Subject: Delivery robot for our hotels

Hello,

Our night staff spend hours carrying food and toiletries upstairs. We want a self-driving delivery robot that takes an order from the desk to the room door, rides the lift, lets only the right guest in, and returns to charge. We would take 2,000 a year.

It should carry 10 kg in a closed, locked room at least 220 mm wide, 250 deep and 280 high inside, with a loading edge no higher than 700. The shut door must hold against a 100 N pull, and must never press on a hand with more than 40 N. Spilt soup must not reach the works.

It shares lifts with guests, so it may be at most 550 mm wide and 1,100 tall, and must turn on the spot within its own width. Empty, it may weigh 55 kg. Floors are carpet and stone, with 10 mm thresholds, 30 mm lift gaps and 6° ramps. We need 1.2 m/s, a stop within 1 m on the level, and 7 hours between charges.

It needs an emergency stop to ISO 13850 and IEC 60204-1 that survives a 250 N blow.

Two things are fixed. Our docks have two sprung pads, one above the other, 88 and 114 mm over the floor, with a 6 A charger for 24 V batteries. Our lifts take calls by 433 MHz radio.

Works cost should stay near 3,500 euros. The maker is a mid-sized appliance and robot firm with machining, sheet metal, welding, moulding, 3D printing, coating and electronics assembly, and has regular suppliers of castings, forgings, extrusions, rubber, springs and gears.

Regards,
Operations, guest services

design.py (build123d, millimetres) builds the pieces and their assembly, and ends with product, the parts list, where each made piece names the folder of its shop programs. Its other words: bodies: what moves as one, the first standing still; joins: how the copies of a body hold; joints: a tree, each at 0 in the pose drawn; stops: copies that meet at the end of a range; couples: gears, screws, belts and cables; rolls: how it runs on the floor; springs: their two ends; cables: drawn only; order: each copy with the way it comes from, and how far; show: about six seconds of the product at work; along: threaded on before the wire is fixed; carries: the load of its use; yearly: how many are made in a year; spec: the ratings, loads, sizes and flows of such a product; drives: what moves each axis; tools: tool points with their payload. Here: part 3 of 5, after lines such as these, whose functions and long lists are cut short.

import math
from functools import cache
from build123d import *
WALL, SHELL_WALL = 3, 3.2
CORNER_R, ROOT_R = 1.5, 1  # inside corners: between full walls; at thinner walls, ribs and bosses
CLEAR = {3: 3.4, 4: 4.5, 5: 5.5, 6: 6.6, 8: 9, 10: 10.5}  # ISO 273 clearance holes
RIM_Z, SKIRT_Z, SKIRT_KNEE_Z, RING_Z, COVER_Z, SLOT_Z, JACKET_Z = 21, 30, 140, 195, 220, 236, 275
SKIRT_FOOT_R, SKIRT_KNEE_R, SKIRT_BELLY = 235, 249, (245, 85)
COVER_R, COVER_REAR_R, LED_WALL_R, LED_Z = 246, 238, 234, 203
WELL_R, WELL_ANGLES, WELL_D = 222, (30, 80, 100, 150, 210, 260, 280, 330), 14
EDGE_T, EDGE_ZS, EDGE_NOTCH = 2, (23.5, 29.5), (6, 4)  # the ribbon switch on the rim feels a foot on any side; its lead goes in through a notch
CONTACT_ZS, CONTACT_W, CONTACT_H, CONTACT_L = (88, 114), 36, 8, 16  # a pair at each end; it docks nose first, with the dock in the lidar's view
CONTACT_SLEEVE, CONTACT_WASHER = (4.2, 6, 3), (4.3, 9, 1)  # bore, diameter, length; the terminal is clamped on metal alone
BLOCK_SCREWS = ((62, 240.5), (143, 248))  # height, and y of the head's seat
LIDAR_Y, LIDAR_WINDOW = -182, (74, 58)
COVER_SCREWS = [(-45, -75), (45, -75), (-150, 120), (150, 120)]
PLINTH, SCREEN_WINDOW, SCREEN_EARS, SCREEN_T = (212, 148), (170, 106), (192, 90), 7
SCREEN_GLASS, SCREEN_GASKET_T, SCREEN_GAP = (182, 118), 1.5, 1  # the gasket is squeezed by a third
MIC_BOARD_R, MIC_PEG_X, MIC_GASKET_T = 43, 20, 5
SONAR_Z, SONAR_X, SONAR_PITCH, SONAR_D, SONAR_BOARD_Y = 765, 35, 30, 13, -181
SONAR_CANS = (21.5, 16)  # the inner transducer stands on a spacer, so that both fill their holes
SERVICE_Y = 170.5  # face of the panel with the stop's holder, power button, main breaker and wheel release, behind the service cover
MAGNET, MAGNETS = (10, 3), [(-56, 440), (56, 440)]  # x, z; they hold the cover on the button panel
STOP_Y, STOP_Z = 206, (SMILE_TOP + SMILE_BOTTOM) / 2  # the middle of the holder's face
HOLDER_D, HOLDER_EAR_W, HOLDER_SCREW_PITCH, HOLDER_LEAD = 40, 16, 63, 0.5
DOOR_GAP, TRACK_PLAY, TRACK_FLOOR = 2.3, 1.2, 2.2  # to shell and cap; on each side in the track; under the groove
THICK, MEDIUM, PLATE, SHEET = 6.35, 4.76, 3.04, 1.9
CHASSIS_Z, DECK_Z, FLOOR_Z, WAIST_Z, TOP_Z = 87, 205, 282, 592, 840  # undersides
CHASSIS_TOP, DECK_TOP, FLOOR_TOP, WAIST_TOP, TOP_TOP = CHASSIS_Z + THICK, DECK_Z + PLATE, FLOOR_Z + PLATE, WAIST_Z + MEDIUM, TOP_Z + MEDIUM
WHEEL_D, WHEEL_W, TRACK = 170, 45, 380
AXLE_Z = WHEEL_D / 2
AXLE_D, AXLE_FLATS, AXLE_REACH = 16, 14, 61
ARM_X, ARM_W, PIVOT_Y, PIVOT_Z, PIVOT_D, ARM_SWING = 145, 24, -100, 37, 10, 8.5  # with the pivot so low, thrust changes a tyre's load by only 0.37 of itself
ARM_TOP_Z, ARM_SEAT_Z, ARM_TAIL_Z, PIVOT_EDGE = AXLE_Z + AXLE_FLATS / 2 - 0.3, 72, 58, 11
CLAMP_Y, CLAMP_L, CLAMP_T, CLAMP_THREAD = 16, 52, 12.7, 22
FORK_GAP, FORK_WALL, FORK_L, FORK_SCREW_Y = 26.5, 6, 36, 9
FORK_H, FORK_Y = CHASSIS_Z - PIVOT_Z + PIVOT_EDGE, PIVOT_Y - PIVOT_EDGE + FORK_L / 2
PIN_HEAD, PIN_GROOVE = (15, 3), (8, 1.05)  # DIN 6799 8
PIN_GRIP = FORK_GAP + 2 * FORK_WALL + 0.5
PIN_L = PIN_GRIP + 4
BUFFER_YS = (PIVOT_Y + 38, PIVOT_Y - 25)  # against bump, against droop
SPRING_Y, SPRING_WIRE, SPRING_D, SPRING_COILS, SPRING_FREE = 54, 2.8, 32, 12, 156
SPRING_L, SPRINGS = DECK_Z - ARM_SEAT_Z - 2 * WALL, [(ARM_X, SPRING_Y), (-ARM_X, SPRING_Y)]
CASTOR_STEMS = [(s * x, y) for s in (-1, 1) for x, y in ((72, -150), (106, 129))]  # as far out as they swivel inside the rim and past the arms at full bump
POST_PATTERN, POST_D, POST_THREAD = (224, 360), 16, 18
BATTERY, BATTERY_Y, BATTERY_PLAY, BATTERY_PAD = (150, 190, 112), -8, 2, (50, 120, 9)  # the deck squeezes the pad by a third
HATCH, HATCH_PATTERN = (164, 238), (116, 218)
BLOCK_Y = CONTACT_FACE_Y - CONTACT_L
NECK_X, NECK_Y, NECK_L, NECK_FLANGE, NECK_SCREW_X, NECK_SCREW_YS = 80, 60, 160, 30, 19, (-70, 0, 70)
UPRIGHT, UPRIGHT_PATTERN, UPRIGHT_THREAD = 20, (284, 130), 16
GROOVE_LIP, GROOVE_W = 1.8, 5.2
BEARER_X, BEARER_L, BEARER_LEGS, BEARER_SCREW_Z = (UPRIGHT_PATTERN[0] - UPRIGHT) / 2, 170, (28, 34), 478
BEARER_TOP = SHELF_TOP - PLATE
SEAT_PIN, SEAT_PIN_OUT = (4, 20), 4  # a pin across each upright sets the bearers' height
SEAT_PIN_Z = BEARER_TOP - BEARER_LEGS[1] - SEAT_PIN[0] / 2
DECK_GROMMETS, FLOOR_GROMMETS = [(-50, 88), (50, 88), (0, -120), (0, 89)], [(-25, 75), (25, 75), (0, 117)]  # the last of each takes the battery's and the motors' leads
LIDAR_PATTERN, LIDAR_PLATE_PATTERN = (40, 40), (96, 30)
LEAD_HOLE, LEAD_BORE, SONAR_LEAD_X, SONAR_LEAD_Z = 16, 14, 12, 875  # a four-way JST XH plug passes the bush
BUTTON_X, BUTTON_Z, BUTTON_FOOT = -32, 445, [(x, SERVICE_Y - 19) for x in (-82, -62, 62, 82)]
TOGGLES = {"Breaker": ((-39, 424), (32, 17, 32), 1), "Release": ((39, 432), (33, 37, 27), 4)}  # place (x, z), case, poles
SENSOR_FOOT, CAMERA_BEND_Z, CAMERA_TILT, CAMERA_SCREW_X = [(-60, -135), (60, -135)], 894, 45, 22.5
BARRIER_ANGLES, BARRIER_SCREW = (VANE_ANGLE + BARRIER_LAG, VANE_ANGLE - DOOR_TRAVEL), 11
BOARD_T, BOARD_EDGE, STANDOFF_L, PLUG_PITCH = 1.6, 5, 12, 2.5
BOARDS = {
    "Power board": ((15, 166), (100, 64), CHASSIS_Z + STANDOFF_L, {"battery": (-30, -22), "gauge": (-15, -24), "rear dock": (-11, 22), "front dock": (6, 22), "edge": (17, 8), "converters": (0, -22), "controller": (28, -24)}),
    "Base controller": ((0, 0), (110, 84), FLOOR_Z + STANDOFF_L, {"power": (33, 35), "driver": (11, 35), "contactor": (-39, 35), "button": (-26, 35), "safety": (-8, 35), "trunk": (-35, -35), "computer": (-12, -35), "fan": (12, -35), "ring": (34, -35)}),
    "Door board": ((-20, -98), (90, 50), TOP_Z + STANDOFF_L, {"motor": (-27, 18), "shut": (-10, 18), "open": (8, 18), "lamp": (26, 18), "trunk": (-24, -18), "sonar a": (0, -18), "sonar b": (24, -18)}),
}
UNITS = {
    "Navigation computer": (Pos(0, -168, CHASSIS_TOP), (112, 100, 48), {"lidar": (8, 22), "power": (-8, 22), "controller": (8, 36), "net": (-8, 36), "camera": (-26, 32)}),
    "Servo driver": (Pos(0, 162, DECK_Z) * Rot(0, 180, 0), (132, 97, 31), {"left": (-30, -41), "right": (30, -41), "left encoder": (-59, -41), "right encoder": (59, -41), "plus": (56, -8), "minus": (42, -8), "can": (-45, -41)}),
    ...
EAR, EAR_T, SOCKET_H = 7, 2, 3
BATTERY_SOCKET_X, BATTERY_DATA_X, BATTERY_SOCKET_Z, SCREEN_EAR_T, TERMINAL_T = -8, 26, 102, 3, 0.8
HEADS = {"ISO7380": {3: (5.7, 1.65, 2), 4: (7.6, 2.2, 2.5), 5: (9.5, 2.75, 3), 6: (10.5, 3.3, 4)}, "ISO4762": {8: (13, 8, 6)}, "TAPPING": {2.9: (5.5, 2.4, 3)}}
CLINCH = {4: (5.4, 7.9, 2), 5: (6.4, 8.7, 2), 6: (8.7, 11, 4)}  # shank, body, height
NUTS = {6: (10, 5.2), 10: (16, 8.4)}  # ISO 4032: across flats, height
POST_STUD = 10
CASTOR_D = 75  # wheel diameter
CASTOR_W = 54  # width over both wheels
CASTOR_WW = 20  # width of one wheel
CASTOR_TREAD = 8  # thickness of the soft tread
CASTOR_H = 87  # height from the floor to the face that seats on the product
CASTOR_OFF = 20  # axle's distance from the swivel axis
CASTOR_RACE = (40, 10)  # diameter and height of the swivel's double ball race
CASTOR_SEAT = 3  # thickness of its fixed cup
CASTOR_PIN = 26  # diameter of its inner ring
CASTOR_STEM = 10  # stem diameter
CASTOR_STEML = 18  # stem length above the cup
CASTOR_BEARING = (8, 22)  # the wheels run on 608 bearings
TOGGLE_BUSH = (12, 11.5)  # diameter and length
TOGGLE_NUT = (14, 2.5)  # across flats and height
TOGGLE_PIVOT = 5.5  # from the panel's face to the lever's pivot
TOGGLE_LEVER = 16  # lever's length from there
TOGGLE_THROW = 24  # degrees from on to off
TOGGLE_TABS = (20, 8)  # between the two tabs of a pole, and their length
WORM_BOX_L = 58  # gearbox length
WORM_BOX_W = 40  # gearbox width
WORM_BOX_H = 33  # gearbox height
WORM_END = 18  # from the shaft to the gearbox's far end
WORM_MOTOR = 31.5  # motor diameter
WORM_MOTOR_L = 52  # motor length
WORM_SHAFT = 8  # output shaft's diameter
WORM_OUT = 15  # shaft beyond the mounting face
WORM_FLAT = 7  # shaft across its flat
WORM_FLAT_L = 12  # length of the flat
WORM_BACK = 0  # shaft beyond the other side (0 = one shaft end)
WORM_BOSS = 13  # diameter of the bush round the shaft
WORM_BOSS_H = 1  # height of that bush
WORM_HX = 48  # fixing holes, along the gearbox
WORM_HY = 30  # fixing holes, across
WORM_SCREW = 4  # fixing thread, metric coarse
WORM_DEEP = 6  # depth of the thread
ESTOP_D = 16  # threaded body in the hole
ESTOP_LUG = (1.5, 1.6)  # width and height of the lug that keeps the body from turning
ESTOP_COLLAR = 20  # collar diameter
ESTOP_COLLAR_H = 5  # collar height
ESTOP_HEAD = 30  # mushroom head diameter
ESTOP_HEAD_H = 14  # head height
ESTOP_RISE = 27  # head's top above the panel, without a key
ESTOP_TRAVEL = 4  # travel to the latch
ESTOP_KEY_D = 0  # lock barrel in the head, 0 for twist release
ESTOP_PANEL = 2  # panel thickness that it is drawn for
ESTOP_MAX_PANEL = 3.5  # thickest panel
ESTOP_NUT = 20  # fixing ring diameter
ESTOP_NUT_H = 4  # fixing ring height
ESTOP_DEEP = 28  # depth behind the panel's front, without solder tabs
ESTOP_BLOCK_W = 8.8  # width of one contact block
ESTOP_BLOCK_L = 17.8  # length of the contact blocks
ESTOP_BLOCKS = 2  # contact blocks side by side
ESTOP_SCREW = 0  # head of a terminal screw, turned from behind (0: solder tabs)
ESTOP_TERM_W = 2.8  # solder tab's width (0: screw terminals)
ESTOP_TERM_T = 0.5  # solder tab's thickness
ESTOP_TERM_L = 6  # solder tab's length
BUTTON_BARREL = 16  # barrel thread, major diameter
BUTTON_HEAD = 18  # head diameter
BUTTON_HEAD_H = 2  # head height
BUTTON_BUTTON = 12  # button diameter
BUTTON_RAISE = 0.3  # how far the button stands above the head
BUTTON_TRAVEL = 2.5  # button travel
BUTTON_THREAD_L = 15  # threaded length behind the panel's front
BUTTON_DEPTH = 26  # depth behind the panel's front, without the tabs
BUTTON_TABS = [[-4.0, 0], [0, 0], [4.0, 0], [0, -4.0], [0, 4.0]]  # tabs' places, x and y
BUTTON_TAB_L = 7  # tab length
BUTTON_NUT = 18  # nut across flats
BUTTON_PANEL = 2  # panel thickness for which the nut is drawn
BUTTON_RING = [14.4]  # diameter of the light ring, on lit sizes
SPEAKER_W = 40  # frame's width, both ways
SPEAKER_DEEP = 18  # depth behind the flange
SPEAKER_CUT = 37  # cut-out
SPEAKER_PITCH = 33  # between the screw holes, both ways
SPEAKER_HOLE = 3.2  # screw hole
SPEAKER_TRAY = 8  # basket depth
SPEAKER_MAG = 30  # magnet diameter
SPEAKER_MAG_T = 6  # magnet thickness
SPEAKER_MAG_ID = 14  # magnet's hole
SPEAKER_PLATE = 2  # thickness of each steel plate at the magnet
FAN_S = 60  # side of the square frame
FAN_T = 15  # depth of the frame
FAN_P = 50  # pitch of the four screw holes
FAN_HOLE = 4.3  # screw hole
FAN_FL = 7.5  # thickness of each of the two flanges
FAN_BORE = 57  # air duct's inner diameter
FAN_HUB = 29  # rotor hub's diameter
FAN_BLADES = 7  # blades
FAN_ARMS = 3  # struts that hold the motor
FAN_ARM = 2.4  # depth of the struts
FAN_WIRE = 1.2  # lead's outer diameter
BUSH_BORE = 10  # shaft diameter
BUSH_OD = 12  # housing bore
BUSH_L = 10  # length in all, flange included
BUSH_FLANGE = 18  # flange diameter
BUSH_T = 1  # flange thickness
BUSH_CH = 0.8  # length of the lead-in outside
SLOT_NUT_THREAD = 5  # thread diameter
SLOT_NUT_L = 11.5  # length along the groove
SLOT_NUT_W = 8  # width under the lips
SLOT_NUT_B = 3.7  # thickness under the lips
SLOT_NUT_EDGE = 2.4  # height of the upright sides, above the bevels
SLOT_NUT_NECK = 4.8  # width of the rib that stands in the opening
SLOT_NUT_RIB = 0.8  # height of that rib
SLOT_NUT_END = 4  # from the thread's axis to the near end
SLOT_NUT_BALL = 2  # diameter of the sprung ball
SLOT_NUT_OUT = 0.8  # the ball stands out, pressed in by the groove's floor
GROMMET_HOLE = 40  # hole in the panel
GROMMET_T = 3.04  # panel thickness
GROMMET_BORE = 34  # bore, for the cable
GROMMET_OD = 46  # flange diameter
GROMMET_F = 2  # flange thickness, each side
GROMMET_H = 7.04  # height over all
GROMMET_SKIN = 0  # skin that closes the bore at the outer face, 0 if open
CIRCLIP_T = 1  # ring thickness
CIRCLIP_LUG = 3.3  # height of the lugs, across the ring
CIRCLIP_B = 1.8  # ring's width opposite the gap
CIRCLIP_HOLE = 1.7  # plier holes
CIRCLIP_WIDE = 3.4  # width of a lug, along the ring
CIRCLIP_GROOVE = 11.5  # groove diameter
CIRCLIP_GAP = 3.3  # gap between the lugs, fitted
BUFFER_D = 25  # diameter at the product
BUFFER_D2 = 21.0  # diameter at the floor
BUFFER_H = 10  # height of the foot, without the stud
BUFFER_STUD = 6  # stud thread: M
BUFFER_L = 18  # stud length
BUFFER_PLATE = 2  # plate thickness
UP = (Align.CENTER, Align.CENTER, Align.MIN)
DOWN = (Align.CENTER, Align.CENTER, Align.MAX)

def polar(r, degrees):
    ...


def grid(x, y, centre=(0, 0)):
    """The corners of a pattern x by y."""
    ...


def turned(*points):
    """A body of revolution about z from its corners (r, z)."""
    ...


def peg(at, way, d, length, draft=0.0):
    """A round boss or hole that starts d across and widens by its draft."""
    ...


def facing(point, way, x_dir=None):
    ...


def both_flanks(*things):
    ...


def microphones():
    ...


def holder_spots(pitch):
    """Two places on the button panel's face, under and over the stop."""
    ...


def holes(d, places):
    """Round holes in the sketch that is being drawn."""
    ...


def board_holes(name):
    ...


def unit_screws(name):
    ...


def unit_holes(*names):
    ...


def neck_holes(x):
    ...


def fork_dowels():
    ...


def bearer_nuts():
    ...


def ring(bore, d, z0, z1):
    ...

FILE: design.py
def make_depth_camera():
    with BuildPart() as camera:
        with BuildSketch():
            SlotOverall(90, 25)
        extrude(amount=25)
        add([peg((x, 0, 25), (0, 0, -1), d, 1) for x, d in ((-32, 8), (-17, 9), (8, 11), (32, 9))], mode=Mode.SUBTRACT)
        add([peg((s * CAMERA_SCREW_X, 0, 0), (0, 0, 1), 3, 6) for s in (-1, 1)], mode=Mode.SUBTRACT)
    return camera.part


def make_sonar():
    with BuildPart() as sonar:
        with BuildSketch():
            RectangleRounded(SONAR_PITCH + 16, 22, 2)
            Circle(1.6, mode=Mode.SUBTRACT)
        extrude(amount=-BOARD_T)
        for s, length in zip((-1, 1), SONAR_CANS):
            with Locations((s * SONAR_PITCH / 2, 0)):
                Cylinder(SONAR_D / 2 - 0.1, length, align=UP)
    return sonar.part


def make_touchscreen():
    """8 inch; its glass lies at z = 0."""
    with BuildPart() as screen:
        with BuildSketch():
            RectangleRounded(*SCREEN_GLASS, 3)
        extrude(amount=-SCREEN_T)
        with BuildSketch(Plane.XY.offset(-SCREEN_T)):
            with GridLocations(0, SCREEN_EARS[1], 1, 2):
                SlotOverall(SCREEN_EARS[0] + 8, 8)
            holes(3.2, grid(*SCREEN_EARS))
        extrude(amount=-SCREEN_EAR_T)
    return screen.part


def make_screen_computer():
    with BuildPart() as computer:
        with BuildSketch(Plane.XY.offset(-SCREEN_T)):
            RectangleRounded(110, 72, 4)
        extrude(amount=-14)
    return computer.part


def make_microphone_array():
    with BuildPart() as array:
        with BuildSketch():
            Circle(MIC_BOARD_R)
            holes(3.2, [(-MIC_PEG_X, 0), (MIC_PEG_X, 0)])
        extrude(amount=-BOARD_T)
        with Locations(*microphones()):
            Cylinder(3, 4, align=UP)
    return array.part


def make_cable_bush():
    with BuildPart() as bush:
        add([ring(LEAD_BORE, LEAD_HOLE, -6, 0), ring(LEAD_BORE, LEAD_HOLE + 3, 0, 1.2)])
        fillet(bush.edges().group_by(Axis.Z)[-1], 0.8)
    return bush.part


def make_cargo_lamp():
    with BuildPart() as lamp:
        with BuildSketch():
            RectangleRounded(180, 14, 3)
        extrude(amount=-6)
        fillet(lamp.faces().sort_by(Axis.Z)[0].edges(), 2)
    return lamp.part


def make_light_barrier():
    with BuildPart() as barrier:
        with BuildSketch():
            RectangleRounded(2 * BARRIER_SCREW + 7, 7, 2)
            holes(CLEAR[3], [(-BARRIER_SCREW, 0), (BARRIER_SCREW, 0)])
        extrude(amount=EAR_T)
        Box(13.4, 7, 22, align=UP)
        with Locations((0, 0, 13)):
            Box(5, 7, 9, align=UP, mode=Mode.SUBTRACT)
    return barrier.part


def make_edge_switch():
    """As it lies round the bottom rim."""
    back = [(SKIRT_FOOT_R - 0.3 * (SKIRT_Z - z) / (SKIRT_Z - RIM_Z), z) for z in EDGE_ZS]
    with BuildPart() as ribbon:
        with BuildSketch(Plane.XZ) as section:
            Polygon(*back[::-1], *[(r + EDGE_T, z) for r, z in back], align=None)
            fillet(section.vertices().sort_by(Axis.X)[-2:], 1.5)
        revolve(axis=Axis.Z)
    return ribbon.part


def make_end_pad():
    """As it sits, squeezed into the track's groove."""
    with BuildPart() as pad:
        Box(WALL + 2 * TRACK_PLAY, 6, 6, align=UP)
        fillet(pad.edges().filter_by_position(Axis.Z, 0, 5), ROOT_R)
    return pad.part


def make_ring_terminal():
    with BuildPart() as terminal:
        with BuildSketch():
            with Locations((5, 0)):
                SlotOverall(18, 8)
            Circle(2.15, mode=Mode.SUBTRACT)
        extrude(amount=TERMINAL_T)
        add(peg((7, 0, 2.6), (1, 0, 0), 5, 9))
    return terminal.part


# ---------------------------------------------------------------- bought: fasteners


def make_screw(standard, d, length):
    head_d, head_h, key = HEADS[standard][d]
    with BuildPart() as screw:
        if standard == "TAPPING":
            add(turned((0, head_h), (head_d / 3, head_h), (head_d / 2, head_h * 0.55), (head_d / 2, 0), (d / 2, 0), (d / 2, 0.8 * d - length), (0.3, -length), (0, -length)))
        else:
            Cylinder(d / 2, length, align=DOWN)
            chamfer(screw.edges().sort_by(Axis.Z)[0], d / 10)
            crown, side = (0.22, 0.25) if standard == "ISO7380" else (0.45, 0.9)
            add(turned((0, 0), (head_d / 2, 0), (head_d / 2, head_h * side), (max(head_d * crown, key * 0.65), head_h), (0, head_h)))
        with BuildSketch(Plane.XY.offset(head_h)):
            if standard == "TAPPING":
                Rectangle(key, 0.7)
                Rectangle(0.7, key)
            else:
                RegularPolygon(key / 2, 6, major_radius=False)
        extrude(amount=-0.55 * head_h, mode=Mode.SUBTRACT)
    return screw.part


def make_set_screw():
    with BuildPart() as screw:
        Cylinder(1.5, 4, align=DOWN)
        chamfer(screw.edges().sort_by(Axis.Z)[0], 0.35)
        with BuildSketch():
            RegularPolygon(0.75, 6, major_radius=False)
        extrude(amount=-1.5, mode=Mode.SUBTRACT)
    return screw.part


def make_nut(d):
    with BuildPart() as nut:
        with BuildSketch():
            RegularPolygon(NUTS[d][0] / 2, 6, major_radius=False)
            Circle(d / 2, mode=Mode.SUBTRACT)
        extrude(amount=NUTS[d][1])
    return nut.part


def make_clinch_nut(d):
    shank, body, height = CLINCH[d]
    with BuildPart() as nut:
        add([ring(d, body, 0, height), ring(d, shank, -0.9, 0)])
    return nut.part


def make_cap_post(length):
    with BuildPart() as post:
        with BuildSketch():
            RegularPolygon(3.5, 6, major_radius=False)
        extrude(amount=length)
        Cylinder(2, length + POST_STUD, align=UP)
        Cylinder(2, 10, align=UP, mode=Mode.SUBTRACT)
    return post.part


def make_dowel(d, length):
    with BuildPart() as dowel:
        Cylinder(d / 2, length, align=UP)
        chamfer(dowel.edges().filter_by(GeomType.CIRCLE), d / 10)
    return dowel.part


def make_e_clip():
    with BuildPart() as clip:
        with BuildSketch():
            Circle(8)
            Circle(PIN_GROOVE[0] / 2, mode=Mode.SUBTRACT)
            Polygon((0, -2.6), (9, -4.6), (9, 4.6), (0, 2.6), align=None, mode=Mode.SUBTRACT)
        extrude(amount=1)
    return clip.part


def make_magnet():
    with BuildPart() as magnet:
        Cylinder(MAGNET[0] / 2, MAGNET[1], align=UP)
    return magnet.part


# ---------------------------------------------------------------- bought: catalogue units


def make_castor_mount():
    with BuildPart() as mount:
        Cylinder(CASTOR_STEM / 2, CASTOR_STEML, align=UP)
        chamfer(mount.edges().sort_by(Axis.Z)[-1], 1)
        Cylinder(CASTOR_RACE[0] / 2, CASTOR_SEAT, align=DOWN)
        Cylinder(CASTOR_PIN / 2, CASTOR_RACE[1] - 2, align=DOWN)
        with BuildSketch(Plane.XY.offset(CASTOR_STEML)):  # a key holds the stem against its nut
            RegularPolygon(2.5, 6, major_radius=False)
        extrude(amount=-5, mode=Mode.SUBTRACT)
    return mount.part


def make_castor_fork():
    """The swivel's outer ring, and a steel web that runs down between the wheels to their axle."""
    axle, (race, high) = (CASTOR_OFF, CASTOR_D / 2 - CASTOR_H), CASTOR_RACE
    with BuildPart() as fork:
        with Locations((0, 0, -high)):
            Cylinder(race / 2, high - CASTOR_SEAT - 0.2, align=UP)
        with BuildSketch(Plane.XZ):
            Polygon((-16, -high), (axle[0] - 9, axle[1] - 5), (axle[0] + 10, axle[1]), (18, -high), align=None)
            with Locations(axle):
                Circle(11)
        extrude(amount=CASTOR_W / 2 - CASTOR_WW - 2, both=True)
        for d, half in ((12, CASTOR_W / 2 - CASTOR_WW + 0.9), (CASTOR_BEARING[0], CASTOR_W / 2)):
            with BuildSketch(Plane.XZ):
                with Locations(axle):
                    Circle(d / 2)
            extrude(amount=half, both=True)
        Cylinder(CASTOR_PIN / 2 + 0.1, high - 1.8, align=DOWN, mode=Mode.SUBTRACT)
    return fork.part


def castor_helper(side):
    hub = Pos(CASTOR_OFF, side * (CASTOR_W - CASTOR_WW) / 2, CASTOR_D / 2 - CASTOR_H) * Rot(90, 0, 0)
    with BuildPart() as wheel:
        with Locations(hub):
            Cylinder(CASTOR_D / 2, CASTOR_WW)
        fillet(wheel.edges().filter_by(GeomType.CIRCLE), 4)
        for face in (hub * Rot(a, 0, 0) * Pos(0, 0, CASTOR_WW / 2) for a in (0, 180)):  # the centre lies in from the tread, round its bearing
            add([face * peg((0, 0, 0), (0, 0, -1), CASTOR_D - 2 * CASTOR_TREAD, 1), face * ring(CASTOR_BEARING[1] - 1, CASTOR_BEARING[1], -1.5, 0)], mode=Mode.SUBTRACT)
        with Locations(hub):
            Cylinder(CASTOR_BEARING[0] / 2 + 0.05, CASTOR_WW, mode=Mode.SUBTRACT)
    return wheel.part


def make_castor_left_wheel():
    return castor_helper(1)


def make_castor_right_wheel():
    return castor_helper(-1)


def make_worm_gearbox():
    mid = WORM_END - WORM_BOX_L / 2
    with BuildPart() as gearbox:
        with Locations((mid, 0, -WORM_BOX_H / 2)):
            Box(WORM_BOX_L, WORM_BOX_W, WORM_BOX_H)
        fillet(gearbox.edges().filter_by(Axis.Z), 3)
        with BuildSketch(Plane.XY.offset(-2)):
            with Locations((mid, 0)):
                RectangleRounded(WORM_BOX_L, WORM_BOX_W, 3)
                RectangleRounded(WORM_BOX_L - 0.8, WORM_BOX_W - 0.8, 2.6, mode=Mode.SUBTRACT)
        extrude(amount=-0.4, mode=Mode.SUBTRACT)  # the joint under the cover plate
        with Locations((0, 0, WORM_BOSS_H / 2)):
            Cylinder(WORM_BOSS / 2, WORM_BOSS_H)
        with Locations((0, 0, -WORM_BOX_H / 2)):
            Cylinder(WORM_SHAFT / 2 + 0.05, 2 * WORM_BOX_H, mode=Mode.SUBTRACT)
        with Locations(*[(mid + x * WORM_HX / 2, y * WORM_HY / 2, -WORM_DEEP / 2) for x in (-1, 1) for y in (-1, 1)]):
            Cylinder(WORM_SCREW / 2, WORM_DEEP, mode=Mode.SUBTRACT)
    return gearbox.part


def make_worm_motor():
    back = WORM_END - WORM_BOX_L - WORM_MOTOR_L
    with BuildPart() as motor:
        with Locations(Location((back + WORM_MOTOR_L / 2, 0, -WORM_BOX_H / 2), (0, 90, 0))):
            Cylinder(WORM_MOTOR / 2, WORM_MOTOR_L)
        fillet(motor.faces().sort_by(Axis.X)[0].edges(), 1.5)
        with Locations(Location((back - 1.2, 0, -WORM_BOX_H / 2), (0, 90, 0))):
            Cylinder(WORM_MOTOR * 0.2, 2.4)  # the rear bearing
    return motor.part


def make_worm_tags():
    back = WORM_END - WORM_BOX_L - WORM_MOTOR_L
    with BuildPart() as tags:
        with Locations((back - 4, WORM_MOTOR * 0.33, -WORM_BOX_H / 2), (back - 4, -WORM_MOTOR * 0.33, -WORM_BOX_H / 2)):
            Box(8, 0.5, 2.8)
            Cylinder(0.6, 3, rotation=(90, 0, 0), mode=Mode.SUBTRACT)
    return tags.part


def make_worm_shaft():
    with BuildPart() as shaft:
        with Locations((0, 0, (WORM_OUT - WORM_BOX_H - WORM_BACK) / 2)):
            Cylinder(WORM_SHAFT / 2, WORM_OUT + WORM_BOX_H + WORM_BACK)
        chamfer(shaft.edges().filter_by(GeomType.CIRCLE), 0.4)
        with Locations((WORM_FLAT, 0, WORM_OUT - WORM_FLAT_L / 2)):
            Box(WORM_SHAFT, WORM_SHAFT, WORM_FLAT_L, mode=Mode.SUBTRACT)
        if WORM_BACK:
            with Locations((WORM_FLAT, 0, WORM_FLAT_L / 2 - WORM_BOX_H - WORM_BACK)):
                Box(WORM_SHAFT, WORM_SHAFT, WORM_FLAT_L, mode=Mode.SUBTRACT)
    return shaft.part


def make_estop_body():
    with BuildPart() as body:
        Cylinder(ESTOP_COLLAR / 2, ESTOP_COLLAR_H, align=(Align.CENTER, Align.CENTER, Align.MIN))
        fillet(body.edges().group_by(Axis.Z)[-1], 1.2)
        Cylinder(ESTOP_D / 2, ESTOP_MAX_PANEL + ESTOP_NUT_H + 2, rotation=(180, 0, 0), align=(Align.CENTER, Align.CENTER, Align.MIN))
        Box(ESTOP_LUG[0], ESTOP_D / 2 + ESTOP_LUG[1], ESTOP_PANEL, align=(Align.CENTER, Align.MAX, Align.MAX))
        with Locations((0, 0, ESTOP_COLLAR_H)):
            Cylinder(0.41 * ESTOP_D + 0.15, 2 * ESTOP_TRAVEL + 2, mode=Mode.SUBTRACT)  # the head's stem slides here
    return body.part


def make_estop_head():
    with BuildPart() as head:
        with Locations((0, 0, ESTOP_RISE - ESTOP_HEAD_H / 2)):
            Cylinder(ESTOP_HEAD / 2, ESTOP_HEAD_H)
        fillet(head.edges().group_by(Axis.Z)[-1], 0.5 * ESTOP_HEAD_H)
        fillet(head.edges().group_by(Axis.Z)[0], 1.5)
        with Locations((0, 0, ESTOP_COLLAR_H - 0.8)):
            Cylinder(0.41 * ESTOP_D, ESTOP_RISE - ESTOP_COLLAR_H - 2, align=(Align.CENTER, Align.CENTER, Align.MIN))
        if ESTOP_KEY_D:
            with Locations((0, 0, ESTOP_RISE - 1)):
                Cylinder(ESTOP_KEY_D / 2, 5, align=(Align.CENTER, Align.CENTER, Align.MIN))
            with Locations((0, 0, ESTOP_RISE + 4)):
                Box(2, 0.55 * ESTOP_KEY_D, 6, mode=Mode.SUBTRACT)  # keyway
        else:
            with BuildSketch(Plane.XY.offset(ESTOP_RISE)):  # arrows that show the way to turn
                for a in (0, 120, 240):
                    SlotArc(CenterArc((0, 0), 0.19 * ESTOP_HEAD, a, 60), 0.035 * ESTOP_HEAD)
                    with Locations(Location((0.19 * ESTOP_HEAD * math.cos(math.radians(a)), 0.19 * ESTOP_HEAD * math.sin(math.radians(a)), 0), (0, 0, a + 30))):
                        RegularPolygon(0.07 * ESTOP_HEAD, 3)
            extrude(amount=-0.7, mode=Mode.SUBTRACT)
    return head.part


def make_estop_nut():
    with BuildPart() as nut:
        with Locations((0, 0, -ESTOP_PANEL - ESTOP_NUT_H / 2)):
            Cylinder(ESTOP_NUT / 2, ESTOP_NUT_H)
            with PolarLocations(ESTOP_NUT / 2, 12):
                Cylinder(0.05 * ESTOP_NUT, ESTOP_NUT_H, mode=Mode.SUBTRACT)
            Cylinder(ESTOP_D / 2, ESTOP_NUT_H, mode=Mode.SUBTRACT)
    return nut.part


def make_estop_contacts():
    top = -ESTOP_MAX_PANEL - ESTOP_NUT_H - 2
    with BuildPart() as contacts:
        with Locations((0, 0, top - 3)):
            Box(ESTOP_COLLAR, ESTOP_COLLAR, 6)  # coupling on the body's end
        fillet(contacts.edges().filter_by(Axis.Z), 2)
        with Locations((0, 0, (top - 6 - ESTOP_DEEP) / 2)):
            with GridLocations(ESTOP_BLOCK_W, 0, ESTOP_BLOCKS, 1):
                Box(ESTOP_BLOCK_W - 0.3, ESTOP_BLOCK_L, ESTOP_DEEP + top - 6)
        if ESTOP_SCREW:
            with GridLocations(ESTOP_BLOCK_W, ESTOP_BLOCK_L, ESTOP_BLOCKS, 2):
                with Locations((0, 0, 8 - ESTOP_DEEP)):
                    Box(4.5, 12, 4.5, mode=Mode.SUBTRACT)  # the wire goes in at the block's end
            with GridLocations(ESTOP_BLOCK_W, ESTOP_BLOCK_L - 10, ESTOP_BLOCKS, 2):
                with Locations((0, 0, -ESTOP_DEEP)):
                    Cylinder(ESTOP_SCREW / 2 + 0.5, 6, mode=Mode.SUBTRACT)
                with Locations((0, 0, 2.2 - ESTOP_DEEP)):
                    Cylinder(ESTOP_SCREW / 2, 2.4)  # terminal screw, sunk
                with Locations((0, 0, 1 - ESTOP_DEEP)):
                    Box(ESTOP_SCREW, 1, 1.6, mode=Mode.SUBTRACT)
        else:
            with Locations((0, 0, -ESTOP_DEEP - ESTOP_TERM_L / 2)):
                with GridLocations(ESTOP_BLOCK_W, ESTOP_BLOCK_L - 1.6 * ESTOP_TERM_W, ESTOP_BLOCKS, 2):
                    Box(ESTOP_TERM_W, ESTOP_TERM_T, ESTOP_TERM_L)
    return contacts.part


def make_button_body():
    with BuildPart() as body:
        with Locations((0, 0, BUTTON_HEAD_H / 2)):
            Cylinder(BUTTON_HEAD / 2, BUTTON_HEAD_H)
        chamfer(body.edges().sort_by(Axis.Z)[-1], 0.8)
        with Locations((0, 0, -BUTTON_THREAD_L / 2)):
            Cylinder(BUTTON_BARREL / 2, BUTTON_THREAD_L)
        with Locations((0, 0, -BUTTON_DEPTH / 2)):
            Cylinder(BUTTON_BARREL / 2 - 1, BUTTON_DEPTH)  # plastic switch block
        with Locations(*[(x, y, -BUTTON_DEPTH - BUTTON_TAB_L / 2) for x, y in BUTTON_TABS]):
            Box(0.5, 2.2 if BUTTON_BARREL < 14 else 2.8, BUTTON_TAB_L)
        with Locations(*[Location((x, y, -BUTTON_DEPTH - BUTTON_TAB_L + 2), (0, 90, 0)) for x, y in BUTTON_TABS]):
            Cylinder(0.6, 1, mode=Mode.SUBTRACT)
        for ring in BUTTON_RING:  # light ring round the button
            with Locations((0, 0, BUTTON_HEAD_H)):
                Cylinder(ring / 2, 0.5, mode=Mode.SUBTRACT)
        with Locations((0, 0, BUTTON_HEAD_H - 2.6 - BUTTON_TRAVEL)):
            Cylinder(BUTTON_BUTTON / 2 + 0.1, 9, align=(Align.CENTER, Align.CENTER, Align.MIN), mode=Mode.SUBTRACT)
    return body.part


def make_button_button():
    with BuildPart() as button:
        with Locations((0, 0, BUTTON_HEAD_H - 2.5)):
            Cylinder(BUTTON_BUTTON / 2, 2.5 + BUTTON_RAISE, align=(Align.CENTER, Align.CENTER, Align.MIN))
        fillet(button.edges().sort_by(Axis.Z)[-1], 0.25)
    return button.part


def make_button_nut():
    with BuildPart() as nut:
        with BuildSketch(Plane.XY.offset(-BUTTON_PANEL)):
            RegularPolygon(BUTTON_NUT / 2, 6, major_radius=False)
            Circle(BUTTON_BARREL / 2 + 0.04, mode=Mode.SUBTRACT)
        extrude(amount=-3)
    return nut.part


def make_toggle_case(name):
    """z = 0 on the panel's face; each pole has two tabs."""
    _, case, poles = TOGGLES[name]
    with BuildPart() as switch:
        with Locations((0, 0, -PLATE)):
            Box(*case, align=DOWN)
            fillet(switch.edges().filter_by(Axis.Z), 1.5)
            Cylinder(TOGGLE_BUSH[0] / 2, TOGGLE_BUSH[1], align=UP)
        Cylinder(3.6, TOGGLE_BUSH[1], align=UP, mode=Mode.SUBTRACT)
        with Locations((0, 0, -PLATE - case[2])):
            with GridLocations(TOGGLE_TABS[0], 9, 2, poles):
                Box(0.8, 6.3, TOGGLE_TABS[1], align=DOWN)
    return switch.part


def make_toggle_lever():
    with BuildPart() as lever:
        Cone(1.7, 2.5, TOGGLE_LEVER, align=UP)
        fillet(lever.edges().sort_by(Axis.Z)[-1], 2)
        Sphere(3.5)
    return lever.part


def make_toggle_nut():
    with BuildPart() as nut:
        with BuildSketch():
            RegularPolygon(TOGGLE_NUT[0] / 2, 6, major_radius=False)
            Circle(TOGGLE_BUSH[0] / 2, mode=Mode.SUBTRACT)
        extrude(amount=TOGGLE_NUT[1])
    return nut.part


def make_speaker_frame():
    a, b = SPEAKER_CUT / 2 - 1.5, min(SPEAKER_MAG / 2 + 3, SPEAKER_CUT / 2 - 2)
    with BuildPart() as frame:
        with BuildSketch(Plane.XZ):  # 0.8 mm sheet, pressed to a bowl
            with BuildLine():
                Polyline((0, -SPEAKER_TRAY), (b, -SPEAKER_TRAY), (a + 0.9, 0), (a + 0.9, 0.8), (a, 0.8), (b - 0.9, -SPEAKER_TRAY + 0.8), (0, -SPEAKER_TRAY + 0.8), close=True)
            make_face()
        revolve(axis=Axis.Z)
        with PolarLocations((a + b) / 2, 4):
            with Locations((0, 0, -SPEAKER_TRAY * 0.48)):
                Box(12, SPEAKER_CUT * 0.42, SPEAKER_TRAY * 0.5, mode=Mode.SUBTRACT)  # windows behind the cone
        with BuildSketch():
            with BuildSketch(mode=Mode.PRIVATE) as rounds:
                Circle(SPEAKER_W / 2)
                with GridLocations(SPEAKER_PITCH, SPEAKER_PITCH, 2, 2):
                    Circle(SPEAKER_HOLE)
            make_hull(rounds.sketch.edges())
            Circle(a, mode=Mode.SUBTRACT)
            with GridLocations(SPEAKER_PITCH, SPEAKER_PITCH, 2, 2):
                Circle(SPEAKER_HOLE / 2, mode=Mode.SUBTRACT)
        extrude(amount=0.8)
        with Locations((0, 0, -SPEAKER_TRAY), (0, 0, -SPEAKER_TRAY - SPEAKER_PLATE - SPEAKER_MAG_T)):
            Cylinder(SPEAKER_MAG / 2 - 1, SPEAKER_PLATE, align=(Align.CENTER, Align.CENTER, Align.MAX))
        with Locations((0, 0, -SPEAKER_TRAY)):
            Cylinder(SPEAKER_MAG_ID / 2 - 2, SPEAKER_DEEP - SPEAKER_TRAY, align=(Align.CENTER, Align.CENTER, Align.MAX))  # the pole
    return frame.part


def make_speaker_magnet():
    with BuildPart() as magnet:
        with Locations((0, 0, -SPEAKER_TRAY - SPEAKER_PLATE)):
            Cylinder(SPEAKER_MAG / 2, SPEAKER_MAG_T, align=(Align.CENTER, Align.CENTER, Align.MAX))
            Cylinder(SPEAKER_MAG_ID / 2, SPEAKER_MAG_T, align=(Align.CENTER, Align.CENTER, Align.MAX), mode=Mode.SUBTRACT)
        chamfer(magnet.edges().filter_by(GeomType.CIRCLE), 0.5)
    return magnet.part


def make_speaker_cone():
    a, c, low, roll = SPEAKER_CUT / 2 - 1.5, SPEAKER_MAG_ID / 2 - 1.4, -SPEAKER_TRAY + 2.5, 0.08 * SPEAKER_W
    with BuildPart() as cone:
        with BuildSketch(Plane.XZ):  # edge, half-round roll, cone and dust cap: one curve drawn twice, 0.4 mm apart
            with BuildLine():
                for z in (0.8, 1.2):
                    Line((a + 1.5, z), (a - 0.5, z))
                    ThreePointArc((a - 0.5, z), (a - 0.5 - roll / 2, z + 0.35 * roll), (a - 0.5 - roll, z))
                    Line((a - 0.5 - roll, z), (c, low + z))
                    ThreePointArc((c, low + z), (c / 2, low + z + 0.26 * c), (0, low + z + 0.35 * c))
                Line((a + 1.5, 0.8), (a + 1.5, 1.2))
                Line((0, low + 0.35 * c + 0.8), (0, low + 0.35 * c + 1.2))
            make_face()
        revolve(axis=Axis.Z)
        with BuildSketch(Plane.XY.offset(0.8)):  # the card ring that holds the edge down
            Circle(SPEAKER_W / 2 - 0.5)
            Circle(a + 0.5, mode=Mode.SUBTRACT)
            with GridLocations(SPEAKER_PITCH, SPEAKER_PITCH, 2, 2):
                Circle(SPEAKER_HOLE, mode=Mode.SUBTRACT)
        extrude(amount=1.2)
    return cone.part


def make_speaker_terminals():
    inner = SPEAKER_MAG / 2 - 0.9
    long = min(SPEAKER_CUT / 2 - 0.8, SPEAKER_MAG / 2 + 8) - inner  # so that the tags pass the cut-out
    with BuildPart() as terminals:
        with Locations((0, -inner, -SPEAKER_TRAY)):
            Box(10, 2.8, 1, align=(Align.CENTER, Align.MAX, Align.MAX))  # fibre board under the bowl's floor
        with Locations((-3, -inner, -SPEAKER_TRAY - 1), (3, -inner, -SPEAKER_TRAY - 1)):
            Box(2.4, long, 0.5, align=(Align.CENTER, Align.MAX, Align.MAX))
    return terminals.part


def make_fan_frame():
    with BuildPart() as frame:
        with BuildSketch(Plane.XY, Plane.XY.offset(FAN_T - FAN_FL)):
            RectangleRounded(FAN_S, FAN_S, (FAN_S - FAN_P) * 0.42)
        extrude(amount=FAN_FL)
        with Locations((0, 0, FAN_T / 2)):
            Cylinder(FAN_S / 2 - 0.2, FAN_T)
            Cylinder(FAN_BORE / 2, FAN_T, mode=Mode.SUBTRACT)
        with Locations((0, 0, FAN_ARM / 2)):
            Cylinder(FAN_HUB / 2, FAN_ARM)  # motor's base, with the circuit board inside
        reach = (FAN_BORE + 1 - FAN_HUB) / 2 + 1
        for k in range(FAN_ARMS):
            with Locations(Location((0, 0, 0), (0, 0, 360 / FAN_ARMS * k - 90)) * Location((FAN_HUB / 2 - 1 + reach / 2, 0, FAN_ARM / 2))):
                Box(reach, 2 * FAN_WIRE + 1.4, FAN_ARM)
        with Locations(*[(x, y, FAN_T / 2) for x in (-FAN_P / 2, FAN_P / 2) for y in (-FAN_P / 2, FAN_P / 2)]):
            Cylinder(FAN_HOLE / 2, FAN_T, mode=Mode.SUBTRACT)
        with Locations((0, -FAN_HUB / 2 + 1 - FAN_S / 2, FAN_WIRE / 2)):
            Box(2 * FAN_WIRE + 0.1, FAN_S, FAN_WIRE + 0.1, mode=Mode.SUBTRACT)  # the leads' channel, out through the flange
    return frame.part


def make_fan_rotor():
    low, high = FAN_ARM + 0.4, FAN_T - 0.5
    tall, tip = high - low - 0.8, FAN_BORE / 2 - 0.012 * FAN_S - 0.1
    with BuildPart() as blade:
        for r, lean in ((FAN_HUB / 2 - 0.6, 48), (tip + 2, 28)):
            c, s = math.cos(math.radians(lean)), math.sin(math.radians(lean))
            half = tall / s / 2 * 0.94
            with BuildSketch(Plane((r, 0, (low + high) / 2), (0, c, s), (1, 0, 0))):
                with BuildLine():
                    ThreePointArc((-half, 0), (0, half * 0.14 + 0.5 + FAN_S / 150), (half, 0))
                    ThreePointArc((half, 0), (0, half * 0.14), (-half, 0))
                make_face()
        loft()
        with Locations((0, 0, (low + high) / 2)):
            Cylinder(tip, high - low, mode=Mode.INTERSECT)
    with BuildPart() as rotor:
        with Locations((0, 0, (low + high) / 2)):
            Cylinder(FAN_HUB / 2, high - low)
        fillet(rotor.edges().group_by(Axis.Z)[-1], FAN_HUB * 0.04)
        for k in range(FAN_BLADES):
            add(blade.part.rotate(Axis.Z, 360 / FAN_BLADES * k))
    return rotor.part


def make_fan_leads():
    start, end = -FAN_HUB / 2 + 0.9, -FAN_S / 2 - 12  # the first 12 mm of about 300
    with BuildPart() as leads:
        with Locations(*[Location((x, (start + end) / 2, FAN_WIRE / 2), (90, 0, 0)) for x in (-FAN_WIRE / 2, FAN_WIRE / 2)]):
            Cylinder(FAN_WIRE / 2 - 0.02, start - end)
    return leads.part


def make_bush():
    with BuildPart() as bush:
        with Locations((0, 0, BUSH_T - BUSH_L)):
            Cylinder(BUSH_OD / 2, BUSH_L, align=(Align.CENTER, Align.CENTER, Align.MIN))
        chamfer(bush.edges().filter_by(GeomType.CIRCLE).sort_by(Axis.Z)[0], BUSH_CH, BUSH_CH * math.tan(math.radians(30)), reference=bush.faces().filter_by(GeomType.CYLINDER)[0])
        Cylinder(BUSH_FLANGE / 2, BUSH_T, align=(Align.CENTER, Align.CENTER, Align.MIN))
        Cylinder(BUSH_BORE / 2, 3 * BUSH_L, mode=Mode.SUBTRACT)
        rims = bush.edges().filter_by(GeomType.CIRCLE)
        chamfer(rims.group_by(Axis.Z)[-1].sort_by(SortBy.RADIUS)[0], 0.3 * BUSH_T)
        fillet(rims.group_by(Axis.Z)[-1].sort_by(SortBy.RADIUS)[-1], 0.2 * BUSH_T)
    return bush.part


def make_slot_nut():
    low = SLOT_NUT_W / 2 - (SLOT_NUT_B - SLOT_NUT_EDGE)  # half the width of the underside, between 45 degree bevels
    with BuildPart() as nut:
        with BuildSketch(Plane.YZ.offset(-SLOT_NUT_END)):
            with BuildLine():
                Polyline((-SLOT_NUT_W / 2, 0), (-SLOT_NUT_W / 2, -SLOT_NUT_EDGE), (-low, -SLOT_NUT_B), (low, -SLOT_NUT_B), (SLOT_NUT_W / 2, -SLOT_NUT_EDGE), (SLOT_NUT_W / 2, 0),
                         (SLOT_NUT_NECK / 2, 0), (SLOT_NUT_NECK / 2, SLOT_NUT_RIB), (-SLOT_NUT_NECK / 2, SLOT_NUT_RIB), (-SLOT_NUT_NECK / 2, 0), close=True)
            make_face()
        extrude(amount=SLOT_NUT_L)
        with Locations((SLOT_NUT_L - SLOT_NUT_END - SLOT_NUT_BALL / 2 - 0.6, 0, SLOT_NUT_BALL / 2 - SLOT_NUT_B - SLOT_NUT_OUT)):
            Sphere(SLOT_NUT_BALL / 2)  # the sprung ball, which presses on the groove's floor
        Cylinder(SLOT_NUT_THREAD / 2, 4 * SLOT_NUT_B, mode=Mode.SUBTRACT)
    return nut.part


def make_grommet():
    with BuildPart() as grommet:
        with Locations((0, 0, GROMMET_F / 2), (0, 0, -GROMMET_T - GROMMET_F / 2)):
            Cylinder(GROMMET_OD / 2, GROMMET_F)
        fillet(grommet.edges(), 0.4 * GROMMET_F)
        with Locations((0, 0, -GROMMET_T / 2)):
            Cylinder(GROMMET_HOLE / 2, GROMMET_T)  # the groove that the panel sits in
        with Locations((0, 0, GROMMET_F - GROMMET_SKIN)):
            Cylinder(GROMMET_BORE / 2, GROMMET_H - GROMMET_SKIN, align=(Align.CENTER, Align.CENTER, Align.MAX), mode=Mode.SUBTRACT)
        rims = grommet.edges().filter_by(GeomType.CIRCLE).filter_by(lambda e: abs(e.radius - GROMMET_BORE / 2) < 0.01).sort_by(Axis.Z)
        fillet(rims[:1] if GROMMET_SKIN else rims, 0.2 * GROMMET_F)
    return grommet.part


def make_circlip_ring():
    inner = CIRCLIP_GROOVE / 2  # it sits on the groove's floor
    across = CIRCLIP_GAP / 2 + CIRCLIP_WIDE / 2  # from the middle to a plier hole
    with BuildPart() as ring:
        with BuildSketch() as flat:
            with Locations((0, 0.2 * CIRCLIP_B)):
                Circle(inner + 0.8 * CIRCLIP_B)  # off centre: the ring thins towards its lugs
            with Locations((-across, -0.6 * inner), (across, -0.6 * inner)):
                Rectangle(CIRCLIP_WIDE, inner + CIRCLIP_LUG, align=(Align.CENTER, Align.MAX))
            Circle(inner + CIRCLIP_LUG, mode=Mode.INTERSECT)
            Circle(inner, mode=Mode.SUBTRACT)
            Rectangle(CIRCLIP_GAP, inner + 2 * CIRCLIP_LUG, align=(Align.CENTER, Align.MAX), mode=Mode.SUBTRACT)
            fillet(flat.vertices(), 0.15 * CIRCLIP_B)
            down = math.sqrt((inner + CIRCLIP_LUG - CIRCLIP_HOLE) ** 2 - across**2)
            with Locations((-across, -down), (across, -down)):
                Circle(CIRCLIP_HOLE / 2, mode=Mode.SUBTRACT)  # for the pliers
        extrude(amount=CIRCLIP_T)
    return ring.part


def make_buffer_stud():
    with BuildPart() as stud:
        with Locations((0, 0, BUFFER_L / 2)):
            Cylinder(BUFFER_STUD / 2, BUFFER_L)
        chamfer(stud.edges().group_by(Axis.Z)[-1], BUFFER_STUD * 0.1)
        with Locations((0, 0, -BUFFER_PLATE / 2)):
            Cylinder(BUFFER_D / 2 - 1, BUFFER_PLATE)
    return stud.part


def make_buffer_foot():
    with BuildPart() as foot:
        with Locations((0, 0, -BUFFER_H / 2)):
            Cone(BUFFER_D2 / 2, BUFFER_D / 2, BUFFER_H)
        fillet(foot.edges().group_by(Axis.Z)[0], 0.06 * BUFFER_D)
        with Locations((0, 0, -BUFFER_PLATE / 2)):
            Cylinder(BUFFER_D / 2 - 1, BUFFER_PLATE, mode=Mode.SUBTRACT)  # rubber reaches round the plate's edge
    return foot.part


# ---------------------------------------------------------------- where each copy sits, in the order in which it goes in

PLACES, JOINS, BODIES = {}, [], {"frame": []}
ABOVE, BELOW, FRONT, REAR = (0, 0, 1), (0, 0, -1), (0, -1, 0), (0, 1, 0)
HOME, FLIP = Location(), Rot(180, 0, 0)
SIDES = {"left": 1, "right": -1}


def level(points, z, turn=HOME):
    return [Pos(x, y, z) * turn for x, y in points]


def place(piece, *places, body=None, join=None):
    """Sets copies of a piece, and gives their names. join: (other copy, how)."""
    names = [f"{piece}-{len(PLACES.get(piece, [])) + k + 1}" for k in range(len(places))]
    PLACES.setdefault(piece, []).extend(places)
    if body:
        BODIES.setdefault(body, []).extend(names)
    if join:
        JOINS.extend([name, *join] for name in names)
    return names


def unit(pieces, at, body=None):
    """Sets the parts of one bought unit."""
    return [place(piece, at, body=body)[0] for piece in pieces]


def put(names, way, travel):
    return {"put": names, "from": [round(v, 4) for v in way], "travel": travel}


def fit(piece, places, travel=25, **words):
    """Screws, nuts and the like go in along their own axis."""
    return put(place(piece, *places, **words), places[0].z_axis.direction, travel)


def group(name, steps, way, travel):
    return [{"group": name, "steps": steps}, put(["@" + name], way, travel)]

def mount(name):
    at = UNITS[name][0]
    return [put(place(name, at), at.z_axis.direction, 60), fit("Screw M4x8", unit_screws(name))]


def standoffs(board, plate):
    return put(place("Standoff", *level(board_holes(board), BOARDS[board][2] - STANDOFF_L), join=(plate, "press")), BELOW, 20)


def clinch(d, places, sheet):
    return fit(f"Clinch nut M{d}", places, join=(sheet, "press"))


def mount_board(name):
    centre, _, z, _ = BOARDS[name]
    return [put(place(name, Pos(*centre, z)), ABOVE, 40), fit("Screw M3x6", level(board_holes(name), z + BOARD_T))]


def castors():
    steps = []
    for k, at in enumerate(level(CASTOR_STEMS, CHASSIS_Z, Rot(0, 0, 90)), 1):
        parts = place("Castor stem", at) + place("Castor fork", at, body=f"castor {k}")
        parts += place("Castor left wheel", at, body=f"castor {k} left") + place("Castor right wheel", at, body=f"castor {k} right")
        steps.append(put(parts, BELOW, 30))
    return steps + [fit("Castor nut", level(CASTOR_STEMS, CHASSIS_TOP))]


def wheel_station(side, s):
    x, arm, wheel = s * ARM_X, f"{side} arm", f"{side} wheel"
    hub = facing((s * TRACK / 2, 0, AXLE_Z), (s, 0, 0), REAR)
    pin = facing((x + s * (FORK_GAP / 2 + FORK_WALL), PIVOT_Y, PIVOT_Z), (-s, 0, 0), ABOVE)
    lever = place("Swing arm", facing((x, PIVOT_Y, PIVOT_Z), (1, 0, 0), REAR), body=arm)
    bearings = [hub * Pos(0, 0, z) for z in (-22, 10)]
    motor = unit(["Hub axle", "Hub stator", "Hub winding", "Hub encoder"], hub, arm) + place("Hub bearing inner ring", *bearings, body=arm)
    motor += unit(["Hub rim", "Hub magnets", "Hub cover", "Hub seal", "Tyre"], hub, wheel) + place("Hub bearing outer ring", *bearings, body=wheel)
    return [
        put(place("Pivot fork", facing((x, FORK_Y, CHASSIS_Z), REAR, (1, 0, 0))), BELOW, 30),
        fit("Screw M6x12", level([(x, FORK_Y + t * FORK_SCREW_Y) for t in (-1, 1)], CHASSIS_Z - FORK_WALL, FLIP), 70),
        *[put(unit(["Bump stop stud", "Bump stop"], Pos(x, y, CHASSIS_Z)), BELOW, 80) for y in BUFFER_YS],
        fit("Stop nut", level([(x, y) for y in BUFFER_YS], CHASSIS_TOP)),
        *group(arm, [
            {"put": lever},
            *[fit("Pivot bush", [facing((x + t * ARM_W / 2, PIVOT_Y, PIVOT_Z), (t, 0, 0))], body=arm, join=(lever[0], "press")) for t in (-1, 1)],
            put(motor, (s, 0, 0), 60),
            put(place("Axle cap", Pos(x, 0, AXLE_Z + AXLE_FLATS / 2) * Rot(0, 0, 90), body=arm, join=(motor[0], "clamp")), ABOVE, 90),
            fit("Screw M8x30", level([(x, -CLAMP_Y), (x, CLAMP_Y)], AXLE_Z + AXLE_FLATS / 2 + CLAMP_T), 100, body=arm),
            put(place("Spring seat", Pos(x, SPRING_Y, ARM_SEAT_Z), body=arm), ABOVE, 100),
            fit("Screw M5x12", [Pos(x, SPRING_Y, ARM_SEAT_Z + WALL)], 100, body=arm),
        ], BELOW, 180),
        put(place("Pivot pin", pin), (s, 0, 0), PIN_L + 2),
        put(place("Pivot clip", pin * Pos(0, 0, PIN_GRIP + PIN_GROOVE[1] - 1)), BELOW, 30),
    ]


def base():
    return [
        {"put": place("Chassis", Pos(0, 0, CHASSIS_Z))},
        standoffs("Power board", "Chassis-1"),
        fit("Dowel 5x12", level(fork_dowels(), CHASSIS_TOP, FLIP), join=("Chassis-1", "press")),
        put(place("Deck post", *level(grid(*POST_PATTERN), CHASSIS_TOP)), ABOVE, 20),
        fit("Screw M6x20", level(grid(*POST_PATTERN), CHASSIS_Z, FLIP)),
        *group("battery", [
            {"put": place("Battery", Pos(0, BATTERY_Y, CHASSIS_Z))},
            put(place("Battery pad", Pos(0, BATTERY_Y, CHASSIS_Z + BATTERY[2]), join=("Battery-1", "glue")), ABOVE, 30),
        ], BELOW, 130),
        put(place("Battery hatch", Pos(0, BATTERY_Y, CHASSIS_Z - SHEET)), BELOW, 20),
        fit("Screw M5x8", level(grid(*HATCH_PATTERN, (0, BATTERY_Y)), CHASSIS_Z - SHEET, FLIP)),
        *castors(),
        *[step for side, s in SIDES.items() for step in wheel_station(side, s)],
        *mount("Contactor"), *mount("Navigation computer"), *mount_board("Power board"),
        put(place("Spring", *level(SPRINGS, ARM_SEAT_Z + WALL)), ABOVE, 80),
    ]


def deck():
    lidar = Pos(0, LIDAR_Y, DECK_Z - SHEET)
    necks = [Pos(s * NECK_X, NECK_Y, DECK_TOP) * Rot(0, 0, 90 - 90 * s) for s in (1, -1)]
    return [
        *group("deck", [
            {"put": place("Deck", Pos(0, 0, DECK_Z))},
            clinch(6, level(neck_holes(NECK_X + NECK_SCREW_X), DECK_Z, FLIP), "Deck-1"),
            clinch(5, level(SPRINGS, DECK_TOP), "Deck-1"),
            clinch(4, level(COVER_SCREWS, DECK_Z, FLIP), "Deck-1"),
            clinch(4, level(grid(*LIDAR_PLATE_PATTERN, (0, LIDAR_Y)) + unit_holes("Servo driver"), DECK_TOP), "Deck-1"),
            fit("Grommet", level(DECK_GROMMETS, DECK_TOP), join=("Deck-1", "snap")),
            fit("Spring seat", level(SPRINGS, DECK_Z, FLIP)),
            fit("Screw M5x8", level(SPRINGS, DECK_Z - WALL, FLIP)),
            *mount("Servo driver"),
            *group("lidar", [
                {"put": place("Lidar plate", lidar)},
                put(unit(["Lidar base", "Lidar head"], lidar * Pos(0, 0, SHEET)), ABOVE, 20),
                fit("Screw M3x6", [lidar * at for at in level(grid(*LIDAR_PATTERN)[::3], 0, FLIP)]),
            ], BELOW, 80),
            fit("Screw M4x8", level(grid(*LIDAR_PLATE_PATTERN, (0, LIDAR_Y)), DECK_Z - SHEET, FLIP)),
        ], ABOVE, 50),
        fit("Screw M6x16", level(grid(*POST_PATTERN), DECK_TOP)),
        *[step for k, at in enumerate(necks, 1) for step in group(f"neck {k}", [
            {"put": place("Neck bracket", at)},
            fit("Clinch nut M6", [at * Pos(-NECK_SCREW_X, y, FLOOR_Z - DECK_TOP - PLATE) * FLIP for y in NECK_SCREW_YS], join=(f"Neck bracket-{k}", "press")),
        ], ABOVE, 30)],
        fit("Screw M6x12", level(neck_holes(NECK_X + NECK_SCREW_X), DECK_TOP + PLATE)),
    ]


def contact_set(name, turn, screw):
    """The rear pair of contacts on their block, or that pair turned to the front."""
    behind = BLOCK_Y - CONTACT_SLEEVE[2]
    return [
        *group(name, [
            {"put": place("Contact block", turn)},
            fit("Contact", [turn * facing((0, BLOCK_Y, z), REAR, (1, 0, 0)) for z in CONTACT_ZS]),
            fit("Contact sleeve", [turn * facing((0, BLOCK_Y, z), FRONT) for z in CONTACT_ZS]),
            fit("Ring terminal", [turn * facing((0, behind, z), FRONT, (s, 0, 0)) for z, s in zip(CONTACT_ZS, (1, -1))]),
            fit("Spring washer", [turn * facing((0, behind - TERMINAL_T, z), FRONT) for z in CONTACT_ZS]),
            fit("Screw M4x12", [turn * facing((0, behind - TERMINAL_T - CONTACT_WASHER[2], z), FRONT) for z in CONTACT_ZS]),
        ], -turn.y_axis.direction, 60),
        fit(screw, [turn * facing((0, y, z), REAR) for z, y in BLOCK_SCREWS]),
    ]


def base_skin():
    return [
        *group("skirt", [
            {"put": place("Skirt", HOME)},
            put(place("Bottom rim", HOME, join=("Skirt-1", "glue")), BELOW, 20),
            put(place("Edge switch", HOME, join=("Bottom rim-1", "glue")), BELOW, 20),
            *[put(place("Light arc", Rot(0, 0, a), join=("Skirt-1", "glue")), ABOVE, 30) for a in (0, 180)],
            *contact_set("rear contacts", HOME, "Black tapping screw"),
            *contact_set("front contacts", Rot(0, 0, 180), "Tapping screw"),
        ], BELOW, 200),
        fit("Screw M4x8", level([polar(WELL_R, a) for a in WELL_ANGLES], CHASSIS_Z - WALL, FLIP), 90),
        *group("base cover", [{"put": place("Base cover", HOME)}, put(place("LED strip", Pos(0, 0, LED_Z), join=("Base cover-1", "glue")), BELOW, 20)], ABOVE, 100),
        fit("Screw M4x8", level(COVER_SCREWS, DECK_TOP + WALL), 80),
    ]


def power_button():
    at = facing((BUTTON_X, SERVICE_Y, BUTTON_Z), REAR, (1, 0, 0))
    return [put(place("Button body", at) + place("Button", at, body="power button"), REAR, 40), put(place("Button nut", at * Pos(0, 0, BUTTON_PANEL - PLATE)), FRONT, 40)]


def toggle(name):
    x, z = TOGGLES[name][0]
    at = facing((x, SERVICE_Y, z), REAR, (1, 0, 0))
    lever = place(f"{name} lever", at * Pos(0, 0, TOGGLE_PIVOT) * Rot(0, TOGGLE_THROW / 2, 0), body=f"{name.lower()} lever")
    return [put(place(f"{name} case", at) + lever, FRONT, 40), fit(f"{name} nut", [at], 30)]


def emergency_stop():
    at = facing((0, STOP_Y, STOP_Z), REAR, (1, 0, 0))
    return [
        *group("emergency stop", [
            {"put": place("Stop holder", HOME)},
            put(place("Stop button body", at) + place("Stop button head", at, body="stop button"), REAR, 20),
            put(place("Stop button nut", at * Pos(0, 0, ESTOP_PANEL - WALL)), FRONT, 50),
            put(place("Stop button contacts", at), FRONT, 50),
        ], REAR, 40),
        fit("Shell screw M4x8", [facing(spot, REAR) * Pos(0, 0, WALL) for spot in holder_spots(HOLDER_SCREW_PITCH)], 70),
    ]


def shelf_bearer(turn):
    at, ys = turn * Pos(BEARER_X, 0, BEARER_TOP), [s * UPRIGHT_PATTERN[1] / 2 for s in (-1, 1)]
    seats = [turn * facing((BEARER_X, y, BEARER_SCREW_Z), (-1, 0, 0), ABOVE) for y in ys]
    bearer = place("Shelf bearer", at)
    return [
        put(place("Slot nut", *[seat * Pos(0, 0, -GROOVE_LIP) for seat in seats]), ABOVE, 370),
        *group(bearer[0].lower(), [{"put": bearer}, clinch(4, [at * nut for nut in level(bearer_nuts(), -PLATE, FLIP)], bearer[0])], -turn.x_axis.direction, 40),
        fit("Screw M5x8", [seat * Pos(0, 0, PLATE) for seat in seats]),
    ]


def upright(x, y):
    inward, post = -math.copysign(1, x), place("Upright", Pos(x, y, FLOOR_TOP))
    pin = facing((x, y, SEAT_PIN_Z), (inward, 0, 0)) * Pos(0, 0, UPRIGHT / 2 + SEAT_PIN_OUT - SEAT_PIN[1])
    return group(post[0].lower(), [{"put": post}, fit("Dowel 4x20", [pin], join=(post[0], "press"))], ABOVE, 20)


def flank_strips(piece, origin, nuts):
    steps = []
    for turn in both_flanks(HOME):
        strip = place(piece, turn * Pos(origin))
        steps += group(strip[0].lower(), [{"put": strip}, *[clinch(4, [turn * at * Pos(0, 0, -SHEET) * FLIP], strip[0]) for at in nuts]], turn.x_axis.direction, 60)
    return steps
